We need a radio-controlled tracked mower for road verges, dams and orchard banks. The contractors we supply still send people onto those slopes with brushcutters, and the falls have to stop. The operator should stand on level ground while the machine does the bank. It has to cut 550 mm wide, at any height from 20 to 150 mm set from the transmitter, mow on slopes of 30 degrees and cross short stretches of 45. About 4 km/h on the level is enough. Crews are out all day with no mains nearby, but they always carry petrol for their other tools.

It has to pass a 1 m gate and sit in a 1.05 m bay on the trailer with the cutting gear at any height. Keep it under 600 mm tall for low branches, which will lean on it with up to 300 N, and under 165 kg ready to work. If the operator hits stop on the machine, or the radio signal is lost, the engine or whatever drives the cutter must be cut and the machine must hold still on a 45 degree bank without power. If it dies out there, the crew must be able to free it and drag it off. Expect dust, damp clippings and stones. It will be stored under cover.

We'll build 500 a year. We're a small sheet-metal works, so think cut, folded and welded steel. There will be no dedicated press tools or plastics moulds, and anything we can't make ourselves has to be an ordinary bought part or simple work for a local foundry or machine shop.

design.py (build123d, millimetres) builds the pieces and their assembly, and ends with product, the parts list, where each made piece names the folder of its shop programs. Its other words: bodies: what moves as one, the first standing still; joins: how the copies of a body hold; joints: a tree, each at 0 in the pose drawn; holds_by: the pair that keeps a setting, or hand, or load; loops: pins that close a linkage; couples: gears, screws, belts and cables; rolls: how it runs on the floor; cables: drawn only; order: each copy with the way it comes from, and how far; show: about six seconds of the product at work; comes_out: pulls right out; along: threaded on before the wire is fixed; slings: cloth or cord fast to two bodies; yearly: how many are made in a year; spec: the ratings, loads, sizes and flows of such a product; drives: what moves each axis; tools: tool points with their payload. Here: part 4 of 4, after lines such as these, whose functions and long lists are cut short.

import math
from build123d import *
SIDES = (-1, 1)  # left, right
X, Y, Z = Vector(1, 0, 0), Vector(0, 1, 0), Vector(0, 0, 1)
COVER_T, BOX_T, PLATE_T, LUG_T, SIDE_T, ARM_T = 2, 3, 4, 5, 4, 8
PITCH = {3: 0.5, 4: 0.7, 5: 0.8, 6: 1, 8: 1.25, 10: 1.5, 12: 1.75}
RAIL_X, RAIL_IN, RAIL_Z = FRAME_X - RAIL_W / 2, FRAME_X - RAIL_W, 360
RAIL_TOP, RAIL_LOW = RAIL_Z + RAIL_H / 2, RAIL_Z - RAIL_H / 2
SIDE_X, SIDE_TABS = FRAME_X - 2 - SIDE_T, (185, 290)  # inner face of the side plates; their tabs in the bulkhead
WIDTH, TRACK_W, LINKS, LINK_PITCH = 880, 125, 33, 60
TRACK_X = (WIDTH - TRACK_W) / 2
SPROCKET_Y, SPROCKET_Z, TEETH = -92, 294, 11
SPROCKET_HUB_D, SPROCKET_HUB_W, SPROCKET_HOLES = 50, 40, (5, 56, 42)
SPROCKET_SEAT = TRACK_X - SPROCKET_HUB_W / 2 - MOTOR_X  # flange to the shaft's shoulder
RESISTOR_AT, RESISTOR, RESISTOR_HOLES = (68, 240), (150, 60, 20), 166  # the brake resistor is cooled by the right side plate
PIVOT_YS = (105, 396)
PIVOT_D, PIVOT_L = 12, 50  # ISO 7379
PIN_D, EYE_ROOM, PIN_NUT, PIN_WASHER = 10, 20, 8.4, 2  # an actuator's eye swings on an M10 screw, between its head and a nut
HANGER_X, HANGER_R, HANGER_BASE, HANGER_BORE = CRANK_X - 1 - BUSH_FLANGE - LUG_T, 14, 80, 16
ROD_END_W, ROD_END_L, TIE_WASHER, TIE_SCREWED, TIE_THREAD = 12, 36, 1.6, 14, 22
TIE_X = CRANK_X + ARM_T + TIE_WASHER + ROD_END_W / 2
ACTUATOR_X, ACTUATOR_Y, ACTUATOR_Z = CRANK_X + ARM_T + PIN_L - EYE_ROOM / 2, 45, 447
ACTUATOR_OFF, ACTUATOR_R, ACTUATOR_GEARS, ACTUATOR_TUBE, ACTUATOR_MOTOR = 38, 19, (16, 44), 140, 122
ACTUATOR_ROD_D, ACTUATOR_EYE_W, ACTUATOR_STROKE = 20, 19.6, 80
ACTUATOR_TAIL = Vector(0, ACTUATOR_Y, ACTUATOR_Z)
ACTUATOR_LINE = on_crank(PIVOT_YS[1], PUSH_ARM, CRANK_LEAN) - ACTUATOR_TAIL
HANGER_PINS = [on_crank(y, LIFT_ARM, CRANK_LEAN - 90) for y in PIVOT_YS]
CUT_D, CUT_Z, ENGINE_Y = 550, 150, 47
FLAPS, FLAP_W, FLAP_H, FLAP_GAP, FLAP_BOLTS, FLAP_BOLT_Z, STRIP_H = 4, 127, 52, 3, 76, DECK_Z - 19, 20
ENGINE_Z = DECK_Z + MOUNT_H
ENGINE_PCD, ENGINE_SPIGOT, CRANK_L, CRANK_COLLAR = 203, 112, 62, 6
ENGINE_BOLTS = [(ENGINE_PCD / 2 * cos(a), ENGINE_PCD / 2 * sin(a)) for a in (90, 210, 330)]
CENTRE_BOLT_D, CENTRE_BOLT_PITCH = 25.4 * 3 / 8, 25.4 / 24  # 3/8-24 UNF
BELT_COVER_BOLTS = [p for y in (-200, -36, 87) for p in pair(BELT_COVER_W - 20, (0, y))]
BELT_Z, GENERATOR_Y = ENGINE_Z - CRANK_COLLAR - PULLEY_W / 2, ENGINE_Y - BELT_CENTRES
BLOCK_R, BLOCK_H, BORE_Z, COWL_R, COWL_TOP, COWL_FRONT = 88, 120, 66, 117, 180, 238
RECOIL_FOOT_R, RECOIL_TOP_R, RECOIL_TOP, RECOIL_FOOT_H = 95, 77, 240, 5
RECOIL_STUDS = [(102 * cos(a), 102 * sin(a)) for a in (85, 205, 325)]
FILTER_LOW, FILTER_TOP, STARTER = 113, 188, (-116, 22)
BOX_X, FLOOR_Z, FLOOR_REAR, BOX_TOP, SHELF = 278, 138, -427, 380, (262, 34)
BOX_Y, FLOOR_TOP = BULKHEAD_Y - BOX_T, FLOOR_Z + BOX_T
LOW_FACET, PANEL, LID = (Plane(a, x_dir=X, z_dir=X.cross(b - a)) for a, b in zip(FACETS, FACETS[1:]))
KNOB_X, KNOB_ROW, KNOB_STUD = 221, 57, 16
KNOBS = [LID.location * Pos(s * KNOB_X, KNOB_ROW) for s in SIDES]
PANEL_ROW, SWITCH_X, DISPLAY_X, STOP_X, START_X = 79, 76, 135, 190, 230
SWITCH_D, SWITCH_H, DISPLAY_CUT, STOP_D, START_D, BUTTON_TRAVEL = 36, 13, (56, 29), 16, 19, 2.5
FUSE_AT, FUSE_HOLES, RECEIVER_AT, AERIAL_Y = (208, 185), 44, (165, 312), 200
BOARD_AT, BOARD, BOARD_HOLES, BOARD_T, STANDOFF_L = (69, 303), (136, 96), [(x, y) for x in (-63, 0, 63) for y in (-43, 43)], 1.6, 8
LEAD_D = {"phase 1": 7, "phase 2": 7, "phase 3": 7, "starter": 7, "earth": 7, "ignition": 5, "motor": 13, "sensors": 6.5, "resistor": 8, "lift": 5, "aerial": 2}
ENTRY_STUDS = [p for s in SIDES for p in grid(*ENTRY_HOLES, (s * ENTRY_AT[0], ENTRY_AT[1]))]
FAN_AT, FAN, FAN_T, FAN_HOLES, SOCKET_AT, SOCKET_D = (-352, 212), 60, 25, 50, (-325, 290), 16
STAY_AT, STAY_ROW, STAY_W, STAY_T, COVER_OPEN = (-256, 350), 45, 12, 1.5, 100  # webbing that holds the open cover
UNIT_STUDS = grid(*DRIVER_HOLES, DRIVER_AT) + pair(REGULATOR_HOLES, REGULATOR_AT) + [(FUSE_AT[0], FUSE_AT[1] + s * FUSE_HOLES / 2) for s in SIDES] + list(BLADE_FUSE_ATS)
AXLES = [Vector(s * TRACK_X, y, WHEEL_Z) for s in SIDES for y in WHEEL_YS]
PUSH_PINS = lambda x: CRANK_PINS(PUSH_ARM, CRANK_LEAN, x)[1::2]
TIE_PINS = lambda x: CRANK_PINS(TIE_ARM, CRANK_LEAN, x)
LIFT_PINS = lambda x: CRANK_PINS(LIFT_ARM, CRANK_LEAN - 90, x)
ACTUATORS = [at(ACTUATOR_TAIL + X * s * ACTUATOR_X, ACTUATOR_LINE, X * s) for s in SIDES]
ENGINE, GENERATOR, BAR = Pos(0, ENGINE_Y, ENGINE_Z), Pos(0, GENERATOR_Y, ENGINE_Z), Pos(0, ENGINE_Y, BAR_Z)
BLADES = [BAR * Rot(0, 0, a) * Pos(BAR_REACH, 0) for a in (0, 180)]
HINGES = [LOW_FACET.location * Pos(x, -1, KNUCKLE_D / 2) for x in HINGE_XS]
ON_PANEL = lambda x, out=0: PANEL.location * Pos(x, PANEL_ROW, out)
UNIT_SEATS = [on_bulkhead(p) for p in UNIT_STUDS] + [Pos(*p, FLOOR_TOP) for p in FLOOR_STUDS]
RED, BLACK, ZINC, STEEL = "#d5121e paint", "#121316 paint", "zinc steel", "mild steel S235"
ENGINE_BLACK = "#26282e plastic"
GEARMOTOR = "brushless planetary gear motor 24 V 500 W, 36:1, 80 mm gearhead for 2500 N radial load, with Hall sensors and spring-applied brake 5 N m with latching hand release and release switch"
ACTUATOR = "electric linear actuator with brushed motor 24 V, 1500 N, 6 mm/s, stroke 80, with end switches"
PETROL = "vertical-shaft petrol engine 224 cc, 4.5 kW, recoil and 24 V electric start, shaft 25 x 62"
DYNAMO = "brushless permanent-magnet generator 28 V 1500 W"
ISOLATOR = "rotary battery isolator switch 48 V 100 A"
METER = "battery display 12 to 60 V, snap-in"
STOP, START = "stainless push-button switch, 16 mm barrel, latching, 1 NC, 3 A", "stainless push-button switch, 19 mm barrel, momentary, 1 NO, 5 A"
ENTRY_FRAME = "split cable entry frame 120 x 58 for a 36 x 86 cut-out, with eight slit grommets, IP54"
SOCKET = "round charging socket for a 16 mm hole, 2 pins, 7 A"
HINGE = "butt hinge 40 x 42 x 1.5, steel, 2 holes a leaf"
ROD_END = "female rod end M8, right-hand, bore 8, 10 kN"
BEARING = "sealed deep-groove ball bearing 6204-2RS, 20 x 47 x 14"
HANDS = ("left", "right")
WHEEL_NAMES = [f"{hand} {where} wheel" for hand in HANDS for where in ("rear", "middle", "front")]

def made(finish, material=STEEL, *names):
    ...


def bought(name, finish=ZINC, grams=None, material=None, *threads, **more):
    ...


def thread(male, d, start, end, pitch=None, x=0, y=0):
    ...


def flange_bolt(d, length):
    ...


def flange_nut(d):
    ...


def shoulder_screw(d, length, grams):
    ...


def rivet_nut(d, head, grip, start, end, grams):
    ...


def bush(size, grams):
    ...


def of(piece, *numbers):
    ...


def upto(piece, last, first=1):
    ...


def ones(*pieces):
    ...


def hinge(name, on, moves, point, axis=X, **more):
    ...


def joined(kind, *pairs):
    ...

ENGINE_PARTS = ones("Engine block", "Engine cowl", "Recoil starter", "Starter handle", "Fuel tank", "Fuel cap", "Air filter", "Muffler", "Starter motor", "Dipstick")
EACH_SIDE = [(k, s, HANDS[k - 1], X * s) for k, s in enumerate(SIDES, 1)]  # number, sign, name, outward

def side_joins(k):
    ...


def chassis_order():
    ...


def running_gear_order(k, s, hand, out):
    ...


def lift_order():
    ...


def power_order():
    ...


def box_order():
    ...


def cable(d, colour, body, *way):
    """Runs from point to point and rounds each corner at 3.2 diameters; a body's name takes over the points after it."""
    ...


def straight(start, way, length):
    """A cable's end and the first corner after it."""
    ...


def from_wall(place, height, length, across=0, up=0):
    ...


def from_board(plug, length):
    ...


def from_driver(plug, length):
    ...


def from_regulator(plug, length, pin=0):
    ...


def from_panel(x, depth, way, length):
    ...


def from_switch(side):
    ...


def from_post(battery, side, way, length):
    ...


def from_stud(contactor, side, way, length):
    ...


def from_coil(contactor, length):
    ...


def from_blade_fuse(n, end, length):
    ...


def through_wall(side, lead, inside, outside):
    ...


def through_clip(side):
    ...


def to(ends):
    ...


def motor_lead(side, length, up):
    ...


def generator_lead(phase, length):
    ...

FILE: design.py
def actuator_lead(k, length):
    outlet = Plane(ACTUATORS[k - 1])
    return to(straight(outlet.from_local_coords((-ACTUATOR_OFF, -ACTUATOR_R - 4, sum(ACTUATOR_GEARS) / 2)), -outlet.y_dir, length))


# Supply rails
#   24 V battery: two 12 V 12.5 Ah blocks in series, 100 A fuse; floated at 27.4 V by the generator through the regulator (55 A, on 10 mm2), or charged by the socket (3 A, 10 A blade fuse)
#   24 V switched: after the main switch (100 A); feeds the starter solenoid, the main contactor and the relay board's controls (1.2 A, 3 A blade fuse)
#   24 V drive: after the main contactor (100 A); feeds the motor driver, 42 A rated and 84 A peak, on 10 mm2, and the lift relays (7 A, 10 A blade fuse)
#   5 V: from the converter on the relay board, 0.5 A
# Loads
#   generator, 45 A a phase: regulator, three single cores of 10 mm2
#   track motors, 21 A rated and 42 A peak each: motor driver, one channel and one cable of 3 x 6 mm2 each
#   their Hall sensors and brakes, 0.8 A: motor driver, one sensor input, one brake output and one cable of 7 x 0.34 mm2 each
#   release switches: each opens its brake's coil circuit while the release is latched; the driver then withholds its ready signal, without which the board's run and starter relays stay open
#   brake resistor, 18 A down 30 degrees and 28 A down 45: the driver's chopper, which keeps braking current out of the battery, 2 x 2.5 mm2
#   lift actuators, 3.5 A each, with their own end switches: two reversing relays of 30 A on the board, one 5 mm cable each
#   starter motor, 45 A: solenoid, switched by a relay on the board, by radio or by a long press of the start button; returns by the engine's earth cable
#   ignition: earthed by the board's run relay whenever that drops out
#   stop button: opens every coil, which cuts the engine, both tracks and both lifts and lets the brakes close; so does a lost signal, and so does the tilt switch on the board at 55 degrees
#   start button: after a stop, and after the main switch, nothing moves until this has set the board's holding relay
#   receiver: its aerial lies on the right rail, outside the steel box; both buttons have two cores each of the six-core panel cable
#   fan, 0.08 A, and display, 0.02 A: 24 V switched, from the board
REAR_LANE, HINGE_LANE, LOW, DOWN_PANEL = -408, -426, 153, -PANEL.y_dir
CABLES = [
    # power
    cable(7, "red", "chassis", from_post(-1, 1, X, 0)[0], from_post(1, -1, X, -12)[1]),
    cable(7, "red", "chassis", *from_post(1, 1, X, 47), *to(from_wall(FUSE_AT, 26, 26, -20))),
    cable(7, "red", "chassis", *from_wall(FUSE_AT, 26, 36, 20), (176, -350, 165), (172, -418, LOW + 4), "cover", (SWITCH_X + 10, HINGE_LANE, LOW), *to(from_switch(1))),
    cable(7, "red", "cover", *from_switch(-1), (SWITCH_X - 10, HINGE_LANE + 4, LOW), "chassis", (-176, -420, LOW), *to(from_stud(0, 1, X, 31))),
    cable(7, "red", "chassis", *from_stud(0, 1, Z, 26), (-160, REAR_LANE, 222), (150, REAR_LANE, 222), *to(from_stud(1, -1, Z, 26))),
    cable(7, "red", "chassis", *from_stud(1, 1, Z, 72), (120, -412, 260), *to(from_driver("plus", 68))),
    cable(7, "black", "chassis", *from_driver("minus", 30), from_post(-1, -1, Z, 0)[0]),
    cable(7, "red", "chassis", *from_regulator("plus", 24), (-241, -343, 215), (-192, -303, 240), (-130, -302, 246), (138, -302, 246), *to(straight((FUSE_AT[0] + 20, BOX_Y - 21, FUSE_AT[1] + 6), Z, 33))),
    cable(7, "black", "chassis", *from_regulator("minus", 24), (-229, -365, 215), (-185, -380, 243), from_post(-1, -1, -X, 0)[0]),
    cable(2.5, "red", "chassis", *straight((BOX_T + 10 - BOX_X, SOCKET_AT[0] + 3.8, SOCKET_AT[1]), X, 13), *to(from_blade_fuse(0, 1, 11))),
    cable(2.5, "red", "chassis", *from_blade_fuse(0, -1, 18), (-258, -327, 180), (-246, -318, 171)),
    cable(2.5, "black", "chassis", *straight((BOX_T + 10 - BOX_X, SOCKET_AT[0] - 3.8, SOCKET_AT[1]), X, 16), (-248, -330, 200), (-230, -318, 171)),
    # track motors, brake resistor and actuators
    cable(LEAD_D["motor"], "black", "chassis", *from_driver("left motor", 44), *through_wall(-1, "motor", 90, 20), *motor_lead(-1, 20, -10)),
    cable(LEAD_D["motor"], "black", "chassis", *from_driver("right motor", 64), *through_wall(1, "motor", 36, 20), *motor_lead(1, 20, -10)),
    cable(LEAD_D["sensors"], "black", "chassis", *from_driver("left sensors", 24), *through_wall(-1, "sensors", 60, 20), *motor_lead(-1, 20, 10)),
    cable(LEAD_D["sensors"], "black", "chassis", *from_driver("right sensors", 27), *through_wall(1, "sensors", 60, 20), *motor_lead(1, 20, 10)),
    cable(LEAD_D["resistor"], "black", "chassis", *from_driver("resistor", 27), (150, -356, 262), *through_wall(1, "resistor", 50, 20), (244, -170, 222), (250, -120, 222),
          *to(straight((SIDE_X - 10, RESISTOR_AT[0] - RESISTOR[0] / 2, RESISTOR_AT[1] - 18), -Y, 50))),
    cable(LEAD_D["lift"], "black", "chassis", *from_board("left lift", 44), (20, -345, 299), *through_wall(-1, "lift", 65, 22), (-250, -200, 388), (-262, 10, 400), "left actuator", *actuator_lead(1, 16)),
    cable(LEAD_D["lift"], "black", "chassis", *from_board("right lift", 36), (150, -335, 294), *through_wall(1, "lift", 48, 22), (250, -200, 388), (262, -10, 403),
          "right actuator", (212, 30, 432), (198, 72, 487), *actuator_lead(2, 18)),
    # to the deck, each with a loop for its 130 mm of travel
    cable(LEAD_D["phase 1"], "black", "chassis", *from_regulator("generator", 24, 1), *through_wall(-1, "phase 1", 60, 40), (-155, -232, 360), "deck", (-100, -186, 364), *generator_lead(-1, 26)),
    cable(LEAD_D["phase 2"], "black", "chassis", *from_regulator("generator", 33, 0), *through_wall(-1, "phase 2", 69, 38), (-165, -226, 372), "deck", (-106, -177, 372), *generator_lead(0, 33)),
    cable(LEAD_D["phase 3"], "black", "chassis", *from_regulator("generator", 42, -1), *through_wall(-1, "phase 3", 78, 30), (-175, -220, 380), "deck", (-112, -168, 380), *generator_lead(1, 40)),
    cable(LEAD_D["starter"], "red", "chassis", *from_stud(0, -1, Z, 46), *through_wall(-1, "starter", 50, 89), "deck", (-170, -176, 216), (-165, -228, 238), *through_clip(-1), (-116, -30, 243),
          *to(straight((STARTER[0], ENGINE_Y + STARTER[1] - 32, ENGINE_Z + 50), -Y, 30))),
    cable(LEAD_D["earth"], "black", "chassis", from_post(-1, -1, Y, 0)[0], (-109, -353, 250), (150, -350, 250), *through_wall(1, "earth", 50, 89), "deck", (164, -176, 216), (162, -228, 238), *through_clip(1),
          *to(straight((ENGINE_BOLTS[2][0], ENGINE_Y + ENGINE_BOLTS[2][1] - 14, ENGINE_Z + 10), -Y, 20))),
    cable(LEAD_D["ignition"], "black", "chassis", *from_board("ignition", 50), *through_wall(1, "ignition", 56, 25), (170, -240, 350), "deck", (128, -200, 350), (126, -170, 262),
          *to(straight((126, ENGINE_Y - 20, ENGINE_Z + 85), -Z, 55)), (BLOCK_R + 6, ENGINE_Y - 20, ENGINE_Z + 85)),
    # controls
    cable(3.5, "red", "chassis", *from_stud(1, -1, -X, 16), (180, -392, 282), *to(from_blade_fuse(2, -1, 6))),
    cable(3.5, "red", "chassis", *from_blade_fuse(2, 1, 21), *to([p + X * 4 for p in from_board("supply", 23)])),
    cable(3.5, "red", "chassis", *from_stud(1, 1, X, 13), (240, -392, 245), (200, -345, 232), *to(from_blade_fuse(1, -1, 16))),
    cable(3.5, "red", "chassis", *from_blade_fuse(1, 1, 16), *to(from_board("supply", 28))),
    cable(3.5, "black", "chassis", *from_post(-1, -1, X, 14), (-60, -368, 257), (62, -340, 255), *to([p - X * 4 for p in from_board("supply", 32)])),
    cable(4, "black", "chassis", *from_board("starter", 26), (-20, -322, 246), (-170, -324, 246), (-186, -371, 222), *to(from_coil(0, 40))),
    cable(4, "black", "chassis", *from_board("contactor", 29), (170, -326, 237), *to(from_coil(1, 56))),
    cable(3, "black", "chassis", *from_board("fan", 30), (200, -325, 335), *to(straight((BOX_X - 17, FAN_AT[0] + 22, FAN_AT[1] + FAN / 2), Z, 60))),
    cable(4, "black", "chassis", *from_board("driver", 52), *to(from_driver("signals", 16))),
    cable(4, "black", "chassis", *from_board("receiver", 30), *to(from_wall(RECEIVER_AT, 15, 22))),
    cable(LEAD_D["aerial"], "black", "chassis", *from_wall(RECEIVER_AT, 15, 12, 18, 8), (225, -312, 322), *through_wall(1, "aerial", 16, 8),
          (259, -184, 396), (275, -170, RAIL_TOP + 1.5), (275, 120, RAIL_TOP + 1.5), (RAIL_X, AERIAL_Y - 20, RAIL_TOP + 3)),
    cable(5, "black", "chassis", *from_board("panel", 44), (44, -372, 310), (42, -400, 288), (42, -403, LOW + 14), "cover", (DISPLAY_X, HINGE_LANE + 4, LOW + 22), (DISPLAY_X, HINGE_LANE - 2, 262),
          *to(from_panel(DISPLAY_X, 20, -PANEL.z_dir, 18))),
    *[cable(1.8, "black", "cover", *from_panel(DISPLAY_X + 18 - 3 * k, 20, -PANEL.z_dir, 23 + 3 * k), *to(from_panel(x + s * d / 4, d + 17, -PANEL.z_dir, 26 + 3 * k - d)))
      for k, (x, d, s) in enumerate((x, d, s) for x, d in ((STOP_X, STOP_D), (START_X, START_D)) for s in SIDES)],
]

product = {
    "name": "Radio-controlled tracked slope mower",
    "yearly": 500,
    "pieces": {
        **made(RED, STEEL, "Bulkhead", "Left rail", "Right rail", "Cross tube", "Rail cap", "Pivot sleeve", "Motor plate", "Track beam", "Tension lug",
               "Actuator lug", "Cover post", "Box tray", "Battery tray", "Rear cover", "Top cover"),
        **made(RED, "structural steel S355", "Side plate", "Outrigger", "Towing eye"),
        **made(BLACK, STEEL, "Left guard rail", "Right guard rail", "Rear leg", "Front leg", "Rear foot", "Front foot", "Crossbar", "End plate", "Deck", "Engine mount", "Belt cover", "Hanger", "Lift shaft", "Crank boss",
               "Skirt brace", "Hub cover"),
        **made(BLACK, "structural steel S355", "Front crank", "Rear crank", "Carrier bar"),
        **made(ZINC, STEEL, "Battery strap", "Flap strip"),
        **made(ZINC, "structural steel S355", "End washer"),
        **made(ZINC, "steel C45", "Axle", "Tie rod", "Cutter hub", "Blade collar"),
        **made(ZINC, "free-cutting steel 11SMnPb30", "Axle spacer", "Bearing spacer", "Eye spacer"),
        **made(BLACK, "steel C45", "Blade"),
        **made("#8b8f94 paint", "cast iron", "Wheel"),
        **made(BLACK, "ductile iron", "Sprocket"),
        **made("aluminium", "aluminium 6061-T6", "Engine pulley", "Generator pulley"),
        **made(BLACK, "aluminium 5052-H32", "Rating plate"),
        **made("black rubber", "rubber NR", "Flap"),
        **made("green", "FR4", "Relay board"),
        "Track": bought("rubber track belt 125 x 60 x 33 links, with steel links and cords", "#2b2e35 rubber", 8000, "rubber"),
        "Gearbox": bought(GEARMOTOR, BLACK, 2400, "aluminium and steel"),
        "Track motor": bought(GEARMOTOR, BLACK, 2400, "aluminium, steel and copper"),
        "Track brake": bought(GEARMOTOR, BLACK, 950, "steel and copper"),
        "Output shaft": bought(GEARMOTOR, "bright steel", 600, "steel", thread(False, 10, SPROCKET_SEAT + SPROCKET_HUB_W - 1, SPROCKET_SEAT + SPROCKET_HUB_W - 25)),
        "Actuator housing": bought(ACTUATOR, "aluminium", 700, "aluminium and zinc"),
        "Actuator tube cap": bought(ACTUATOR, "black plastic", 5, "PA6"),
        "Actuator motor cap": bought(ACTUATOR, "black plastic", 8, "PA6"),
        "Actuator rod": bought(ACTUATOR, "chrome", 290, "stainless steel"),
        "Engine block": bought(PETROL, "aluminium", 9800, "aluminium and steel", *[thread(False, 8, 0, 18, x=x, y=y) for x, y in ENGINE_BOLTS]),
        "Crankshaft": bought(PETROL, "bright steel", 540, "steel", thread(False, CENTRE_BOLT_D, -CRANK_L, 30 - CRANK_L, CENTRE_BOLT_PITCH)),  # its end; crank and flywheel count with the block
        "Engine cowl": bought(PETROL, ENGINE_BLACK, 450, "PP with steel studs", *[thread(True, 5, COWL_TOP, COWL_TOP + RECOIL_FOOT_H + 5, x=x, y=y) for x, y in RECOIL_STUDS]),
        "Recoil starter": bought(PETROL, ENGINE_BLACK, 550, "PA6"),
        "Starter handle": bought(PETROL, ENGINE_BLACK, 30, "PP"),
        "Fuel tank": bought(PETROL, ENGINE_BLACK, 400, "HDPE"),
        "Fuel cap": bought(PETROL, "black plastic", 35, "HDPE"),
        "Air filter": bought(PETROL, ENGINE_BLACK, 250, "PP"),
        "Muffler": bought(PETROL, BLACK, 750, "steel"),
        "Starter motor": bought(PETROL, BLACK, 900, "steel and copper"),
        "Dipstick": bought(PETROL, "black plastic", 40, "PA6"),
        "Generator": bought(DYNAMO, "aluminium", 2500, "aluminium, steel and copper"),
        "Generator rotor": bought(DYNAMO, "bright steel", 1100, "steel", thread(False, 6, -15, 3)),
        "V-belt": bought("cogged narrow V-belt XPA 732, 12.7 x 10", "black rubber", 82, "rubber", flexible=True),
        "Battery": bought("sealed lead-acid battery 12 V 12.5 Ah", "dark grey plastic", 3800, "lead in ABS"),
        "Motor driver": bought("two-channel brushless motor driver 24 V, 2 x 50 A, with monitored brake outputs, a ready signal and a brake chopper that opens at 28.8 V", "aluminium", 600, "aluminium"),
        "Regulator": bought("three-phase MOSFET series rectifier-regulator 55 A, float voltage 27.4 V, temperature-compensated, with overvoltage cut-out", "aluminium", 280, "aluminium"),
        "Brake resistor": bought("aluminium-housed brake resistor 1 ohm, 300 W on a plate and 1500 W for 30 s, IP65", "aluminium", 380, "aluminium"),
        "Fuse holder": bought("MIDI fuse holder with fuse 100 A 58 V", "black plastic", 45, "PA6"),
        "Blade fuse holder": bought("blade fuse holder with cap and mounting tab, 32 V, with fuse of 3 or 10 A", "black plastic", 12, "PA6"),
        "Battery pad": bought("self-adhesive EPDM foam strip 30 x 5", "black rubber", 6, "EPDM foam"),
        "Aerial": bought("self-adhesive 2.4 GHz patch aerial for metal, with its coaxial lead", "black plastic", 10, "ABS"),
        "Contactor": bought("DC contactor 100 A, coil 24 V 0.3 A", "black plastic", 190, "PA6 and copper"),
        "Receiver": bought("radio receiver 2.4 GHz, 6 channels, 5 V, with fail-safe and foam tape", "black plastic", 15, "ABS"),
        "Fan": bought("cooling fan 24 V 2 W, 60 mm square, 25 deep", "black plastic", 64, "pbt, glass-filled"),  # its rotor is drawn in one with its frame
        "Fan filter": bought("fan filter 60 mm square, stainless mesh in a plastic frame", "black plastic", 4, "PA6"),
        "Charge socket": bought(SOCKET, "nickel", 12, "zinc alloy", thread(True, SOCKET_D, 0, 11.5, 1)),
        "Charge socket nut": bought(SOCKET, "nickel", 1.4, "brass", thread(False, SOCKET_D, 0, 2, 1)),
        "Main switch": bought(ISOLATOR, "#a3121a plastic", 90, "PA6 and copper", thread(True, SWITCH_D, 0, -30, 1.5)),
        "Main switch knob": bought(ISOLATOR, "white plastic", 6, "PA6"),
        "Main switch nut": bought(ISOLATOR, "black plastic", 4, "PA6", thread(False, SWITCH_D, 0, 5, 1.5)),
        "Display": bought(METER, "black plastic", 22, "ABS"),
        "Display glass": bought(METER, "#2a2c40 plastic", 2, "glass"),
        **{f"{name} switch": bought(kind, "stainless steel", grams, "stainless steel 304", thread(True, d, 0, -15, 1)) for name, kind, d, grams in (("Stop", STOP, STOP_D, 14), ("Start", START, START_D, 22))},
        **{f"{name} button": bought(kind, "stainless steel", 3, "stainless steel 304") for name, kind in (("Stop", STOP), ("Start", START))},
        **{f"{name} switch nut": bought(kind, "nickel", 3, "nickel brass", thread(False, d, 0, 3, 1)) for name, kind, d in (("Stop", STOP, STOP_D), ("Start", START, START_D))},
        **{name: bought(ENTRY_FRAME, "black plastic", 125, "PA6 and elastomer") for name in ("Left cable entry", "Right cable entry")},
        "Cable clip": bought("rubber-lined steel P-clip for a 7 mm cable, band 12 wide, M5", ZINC, 5, "steel"),
        "Cover stay": bought("polyester webbing strap 12 x 1.5 with two eyelets", "black cloth", 8, "polyester webbing"),
        "Weld stud": bought("weld stud M5 x 10, ISO 13918 PT, steel 4.8, copper plated", "copper plated steel", 1.4, STEEL, thread(True, 5, 2, 10)),
        "Star knob": bought("seven-lobed star knob 34 with steel stud M6 x 16", "black plastic", 16, "pa6 on a steel stud", thread(True, 6, 0, -KNOB_STUD)),
        "Fixed leaf": bought(HINGE, ZINC, 15, "steel"),
        "Moving leaf": bought(HINGE, ZINC, 11, "steel"),
        "Rod end": bought(ROD_END, ZINC, 33, "zinc steel", thread(False, 8, -ROD_END_L, 16 - ROD_END_L)),
        "Rod end ball": bought(ROD_END, "chrome", 10, "bearing steel"),
        "Bearing inner ring": bought(BEARING, "bright steel", 30, "bearing steel"),
        "Bearing outer ring": bought(BEARING, "bright steel", 76, "bearing steel"),
        "Pivot bush": bush("12 x 18 x 12, flange 24 x 3", 15),
        "Hanger bush": bush("10 x 16 x 8, flange 22 x 3", 10),
        "Pivot screw": shoulder_screw(PIVOT_D, PIVOT_L, 67),
        "Hanger screw": shoulder_screw(PIN_D, 10, 20),
        "Sprocket key": bought("round-ended key 8 x 7 x 32 to DIN 6885", "bright steel", 13, "steel C45"),
        "Crankshaft key": bought("round-ended key 8 x 7 x 40 to DIN 6885", "bright steel", 17, "steel C45"),
        "Generator key": bought("round-ended key 5 x 5 x 12 to DIN 6885", "bright steel", 2, "steel C45"),
        "Tension screw": bought("eye bolt DIN 444 LB M10 x 80, class 8.8", ZINC, 62, "steel, class 8.8", {"male": True, "d": 10, "pitch": PITCH[10], "from": [14, 0, 0], "to": [80, 0, 0]}),
        "Centre bolt": bought("hexagon bolt 3/8-24 UNF x 1 1/4, grade 8, with locking patch", ZINC, 25, "steel, grade 8", thread(True, CENTRE_BOLT_D, 0, -31.75, CENTRE_BOLT_PITCH)),
        "Axle washer": bought("heavy washer DIN 6340 M10, 28 x 4", ZINC, 17, "steel"),
        "Blade washer": bought("large or penny washer ISO7093 M12, 37 x 3, zinc steel", ZINC, 22, "steel"),
        "Pulley washer": bought("thick washer M6, 25 x 4", ZINC, 14, "steel"),
        "Spring washer": bought("split lock washer M10 to DIN 127, pressed flat", ZINC, 2.5, "spring steel"),
        "Standoff": bought("brass hexagon standoff M3, 8 high, with a 6 mm stud", "brass", 2, "brass", thread(True, 3, 0, -6), thread(False, 3, STANDOFF_L, STANDOFF_L - 6)),
        "Rivet": bought("aluminium blind rivet 3.2 x 6 with dome head", "aluminium", 0.2, "aluminium AlMg3.5", set=True),
        "Foot rivet nut": rivet_nut(8, "countersunk", 4, -9.5, -18.5, 6.7),
        "Guard rivet nut": rivet_nut(6, "flat", 3, -7.5, -14, 4.3),
        "Top cover screw": bought("ISO7380 M6x12", "blackened steel"),
        **{name: flange_bolt(8, 20) for name in ("Engine bolt", "Bar bolt")},
        **{name: flange_bolt(8, 25) for name in ("Generator bolt", "Front foot bolt")},
        **{name: flange_bolt(6, 12) for name in ("Strap bolt", "Top cover bolt", "Belt cover bolt")},
        **{name: flange_bolt(6, 20) for name in ("Gearbox screw", "Flap bolt")},
        "Middle axle bolt": flange_bolt(10, 25), "End axle bolt": flange_bolt(10, 40), "Pulley bolt": flange_bolt(6, 16), "Resistor bolt": flange_bolt(6, 16),
        **{name: flange_nut(d) for d, names in {5: ("Unit nut", "Clip nut", "Stay nut", "Entry nut"), 6: ("Strap nut", "Belt cover nut", "Resistor nut"),
                                                  8: ("Generator nut", "Rear foot nut", "Tie bolt nut"), 10: ("Eye lock nut",)}.items() for name in names},
        # button heads, pan heads and dome nuts are set in threadlocker
        **{name: bought(size) for size, names in {
            "ISO4017 M10x30": ("Sprocket bolt",), "ISO4017 M8x16": ("Rear foot bolt",), "ISO4017 M8x30": ("Tie bolt",), "ISO4017 M12x30": ("Blade bolt",), "ISO4762 M10x50": ("Eye screw",), "ISO7380 M6x20": ("Crossbar screw",),
            "ISO7045 M3x5": ("Board screw",), "ISO4032 M10": ("Tension nut", "Tension lock nut", "Eye nut"), "ISO4035 M8": ("Tie rod nut", "Hanger screw nut"),
            "ISO10511 M4": ("Fan nut",), "ISO7040 M6": ("Flap nut",), "ISO7040 M12": ("Blade nut",), "DIN1587 M5": ("Dome nut", "Recoil nut"),
            "ISO7089 M8": ("Tie washer",), "ISO7089 M10": ("Eye washer",), "CLINCH M6": ("Knob nut", "Top cover nut"),
            "STUD M5x12": ("Unit stud", "Clip stud", "Stay stud"), "STUD M5x30": ("Entry stud",), "STUD M5x10": ("Tray stud",), "STUD M5x8": ("Cover stud",), "STUD M4x35": ("Fan stud",)}.items() for name in names},
    },
    "bodies": {
        "chassis": ones("Bulkhead"),
        **{f"{hand} sprocket": [f"{piece}-{k}" for piece in ("Sprocket", "Output shaft", "Sprocket key", "End washer", "Spring washer", "Sprocket bolt")] for k, s, hand, out in EACH_SIDE},
        **{name: of("Wheel", n) + of("Bearing outer ring", 2 * n - 1, 2 * n) for n, name in enumerate(WHEEL_NAMES, 1)},
        "lift shaft": ones("Lift shaft") + upto("Front crank", 2) + [c for piece in ("Eye screw", "Eye nut", "Eye washer", "Eye lock nut") for c in of(piece, 3, 4)]
        + [c for piece in ("Crank boss", "Pivot screw", "Tie washer", "Tie bolt", "Tie bolt nut", "Rod end ball", "Hanger screw", "Hanger screw nut") for c in of(piece, 2, 4)],
        **{f"{hand} rear crank": of("Rear crank", k) + [f"{piece}-{2 * k - 1}" for piece in ("Crank boss", "Pivot screw", "Tie washer", "Tie bolt", "Tie bolt nut", "Rod end ball", "Hanger screw", "Hanger screw nut")]
           for k, s, hand, out in EACH_SIDE},
        **{f"{hand} tie rod": of("Tie rod", k) + of("Rod end", 2 * k - 1, 2 * k) + of("Tie rod nut", 2 * k - 1, 2 * k) for k, s, hand, out in EACH_SIDE},
        **{f"{hand} actuator": [f"Actuator {part}-{k}" for part in ("housing", "tube cap", "motor cap")] for k, s, hand, out in EACH_SIDE},
        **{f"{hand} rod": of("Actuator rod", k) for k, s, hand, out in EACH_SIDE},
        "deck": ones("Deck", "Engine mount", "Skirt brace", "Belt cover", "Hub cover", "Flap strip", "Generator", "V-belt") + ENGINE_PARTS + upto("Recoil nut", 3)
        + upto("Hanger", 4) + upto("Hanger bush", 4) + upto("Flap", FLAPS) + upto("Flap bolt", 2 * FLAPS)
        + upto("Flap nut", 2 * FLAPS) + upto("Engine bolt", 3) + upto("Belt cover bolt", len(BELT_COVER_BOLTS)) + upto("Belt cover nut", len(BELT_COVER_BOLTS))
        + [c for piece in ("Generator bolt", "Generator nut", "Clip stud", "Cable clip", "Clip nut") for c in upto(piece, 2)],
        "cutter": ones("Crankshaft", "Crankshaft key", "Engine pulley", "Cutter hub", "Centre bolt", "Carrier bar") + of("End washer", 3) + upto("Bar bolt", 4)
        + [c for piece in ("Blade collar", "Blade washer", "Blade bolt", "Blade nut") for c in upto(piece, 2)],
        "first blade": of("Blade", 1),
        "second blade": of("Blade", 2),
        "generator rotor": ones("Generator rotor", "Generator key", "Generator pulley", "Pulley washer", "Pulley bolt"),
        "cover": ones("Rear cover", "Main switch", "Main switch nut", "Display", "Display glass", "Stop switch", "Stop switch nut", "Start switch", "Start switch nut", "Rating plate")
        + upto("Rivet", 4) + upto("Moving leaf", 3) + upto("Cover stud", 6) + upto("Dome nut", 12, 7) + ones("Weld stud") + of("Stay nut", 2),
        "stop button": of("Stop button"),
        "start button": of("Start button"),
        "switch knob": ones("Main switch knob"),
        **{f"{hand} knob": of("Star knob", k) for k, s, hand, out in EACH_SIDE},
    },
    "joins": [
        *side_joins(1), *side_joins(2),
        *joined("weld", ("Box tray-1", "Bulkhead-1"), *[(c, "Box tray-1") for c in upto("Battery tray", 2)], ("Engine mount-1", "Deck-1"), ("Skirt brace-1", "Deck-1"), *[(c, "Deck-1") for c in upto("Hanger", 4)]),
        *joined("weld", ("Weld stud-1", "Rear cover-1")),  # by capacitor discharge
        *joined("press", *[(f"Pivot bush-{n}", f"Pivot sleeve-{(n + 1) // 2}") for n in range(1, 9)], *zip(upto("Hanger bush", 4), upto("Hanger", 4))),
        *joined("press", *[(f"Bearing outer ring-{n}", f"Wheel-{(n + 1) // 2}") for n in range(1, 13)]),
        # studs are clinched: the sheet flows into an undercut behind their flush heads
        *joined("press", *[(c, "Box tray-1") for c in upto("Tray stud", 6) + upto("Fan stud", 4) + upto("Unit stud", len(UNIT_SEATS), len(UNIT_STUDS) + 1)], *[(c, "Rear cover-1") for c in upto("Cover stud", 6)]),
        *joined("press", *[(c, "Bulkhead-1") for c in upto("Unit stud", len(UNIT_STUDS)) + upto("Entry stud", len(ENTRY_STUDS)) + ones("Stay stud")], *[(c, "Engine mount-1") for c in upto("Clip stud", 2)]),
        *joined("snap", ("Display-1", "Rear cover-1")),
        *joined("stake", *[(c, "Rear cover-1") for c in upto("Rivet", 4)]),
        *joined("glue", ("Receiver-1", "Bulkhead-1"), ("Aerial-1", "Right rail-1"), ("Battery pad-1", "Battery strap-1"), ("Display glass-1", "Display-1")),  # all by adhesive tape
    ],
    "joints": [
        *[hinge(f"{hand} track", "chassis", f"{hand} sprocket", (s * TRACK_X, SPROCKET_Y, SPROCKET_Z), -X) for k, s, hand, out in EACH_SIDE],
        *[hinge(name, "chassis", name, axle, -X) for name, axle in zip(WHEEL_NAMES, AXLES)],
        hinge("lift shaft", "chassis", "lift shaft", (0, PIVOT_YS[1], RAIL_Z)),
        hinge("deck", "lift shaft", "deck", HANGER_PINS[1]),
        *[hinge(f"{hand} rear crank", "chassis", f"{hand} rear crank", (s * RAIL_X, PIVOT_YS[0], RAIL_Z)) for k, s, hand, out in EACH_SIDE],
        *[hinge(f"{hand} tie rod", "lift shaft", f"{hand} tie rod", TIE_PINS(TIE_X)[2 * k - 1][1]) for k, s, hand, out in EACH_SIDE],  # the rod ends are ball joints
        *[hinge(f"{hand} actuator", "chassis", f"{hand} actuator", ACTUATOR_TAIL + out * ACTUATOR_X) for k, s, hand, out in EACH_SIDE],
        *[{"name": f"{hand} lift", "type": "slide", "on": f"{hand} actuator", "moves": f"{hand} rod", "at": list(ACTUATOR_TAIL + out * ACTUATOR_X), "axis": list(ACTUATOR_LINE.normalized()),
           "range": [-ACTUATOR_STROKE, 0]} for k, s, hand, out in EACH_SIDE],  # from end switch to end switch
        hinge("cutter", "deck", "cutter", BAR.position, -Z),
        *[hinge(name, "cutter", name, place.position, Z, holds_by="load") for name, place in zip(("first blade", "second blade"), BLADES)],
        hinge("generator", "deck", "generator rotor", (0, GENERATOR_Y, BELT_Z), -Z),
        *[{"name": f"{hand} knob", "type": "screw", "on": "chassis", "moves": f"{hand} knob", "at": list(KNOBS[k - 1].position), "axis": list(LID.z_dir), "pitch": PITCH[6],
           "range": [0, 360 * (KNOB_STUD + 1)], "comes_out": True} for k, s, hand, out in EACH_SIDE],
        hinge("cover", "chassis", "cover", HINGES[1].position, range=[0, COVER_OPEN], after={f"{hand} knob": 360 * (KNOB_STUD + 1) for hand in HANDS}, holds_by="hand"),
        hinge("main switch", "cover", "switch knob", ON_PANEL(SWITCH_X).position, PANEL.z_dir, range=[0, 90], holds_by=ones("Main switch knob", "Main switch")),
        # the stop button latches, the start button springs back; both by parts inside their switches
        *[{"name": name.lower(), "type": "slide", "on": "cover", "moves": f"{name.lower()} button", "at": list(ON_PANEL(x).position), "axis": list(-PANEL.z_dir), "range": [0, BUTTON_TRAVEL],
           "holds_by": ones(f"{name} button", f"{name} switch")} for name, x in (("Stop", STOP_X), ("Start", START_X))],
    ],
    "slings": [["Cover stay-1", "chassis", "cover"]],

    "loops": [
        *[{"between": [f"{hand} rear crank", "deck"], "at": list(LIFT_PINS(HANGER_X + LUG_T / 2)[2 * k - 2][1]), "axis": list(X)} for k, s, hand, out in EACH_SIDE],
        *[{"between": [f"{hand} tie rod", f"{hand} rear crank"], "at": list(TIE_PINS(TIE_X)[2 * k - 2][1]), "axis": list(X)} for k, s, hand, out in EACH_SIDE],
        *[{"between": [f"{hand} rod", "lift shaft"], "at": list(PUSH_PINS(ACTUATOR_X)[k - 1][1]), "axis": list(X)} for k, s, hand, out in EACH_SIDE],
    ],
    "couples": [
        *[{"follows": name, "drive": f"{HANDS[(n - 1) // 3]} track", "between": [f"Wheel-{n}", f"Sprocket-{(n + 2) // 3}"], "belt": f"Track-{(n + 2) // 3}"} for n, name in enumerate(WHEEL_NAMES, 1)],
        {"follows": "generator", "drive": "cutter", "between": ones("Generator pulley", "Engine pulley"), "belt": "V-belt-1"},
    ],
    "rolls": {"along": list(Y), "wheels": [["left middle wheel", "Wheel-2"], ["right middle wheel", "Wheel-5"]], "driven_by": "left middle wheel"},
    "drives": [
        # 1.6 N m at 3000 rpm through 36:1 at 92%; on the level, at the generator's 27.4 V, 101 rpm on eleven 60 mm links is 4 km/h; a brake holds 180 N m
        *[{"joint": f"{hand} track", "by": of("Gearbox", k) + of("Output shaft", k), "rated": 53, "peak": 106, "speed": 606, "brake": True} for k, s, hand, out in EACH_SIDE],
        *[{"joint": f"{hand} lift", "by": of("Actuator housing", k) + of("Actuator rod", k), "rated": 1500, "peak": 1500, "speed": 6, "brake": True} for k, s, hand, out in EACH_SIDE],  # self-locking screw
        {"joint": "cutter", "by": ones("Engine block", "Crankshaft"), "rated": 13, "peak": 14, "speed": 18000, "brake": False},
    ],
    "tools": [{"on": "Cutter hub-1", "at": [0, ENGINE_Y, CUT_Z], "payload_kg": 0}],
    "cables": CABLES,
    "order": chassis_order() + [step for side in EACH_SIDE for step in running_gear_order(*side)] + lift_order() + power_order() + box_order(),
    "show": [
        {"move": {"left lift": -70, "right lift": -70, "cutter": 1080}, "seconds": 1.5},
        {"move": {"left track": 540, "right track": 540, "cutter": 3240}, "seconds": 2, "steady": True},
        {"move": {"left lift": 0, "right lift": 0, "cutter": 4320}, "seconds": 1.5},
        {"move": {"left track": 0, "right track": 0, "cutter": 5400}, "seconds": 1.5},
    ],
    "spec": {"size": [WIDTH, 900, 550], "grams": 136000, "volts": 24, "watts": 1200,
             "loads": [*[{"joint": f"{hand} track", "newton_metres": 106} for hand in HANDS], *[{"joint": f"{hand} lift", "newtons": 1500} for hand in HANDS], {"joint": "cutter", "newton_metres": 14}]},
}
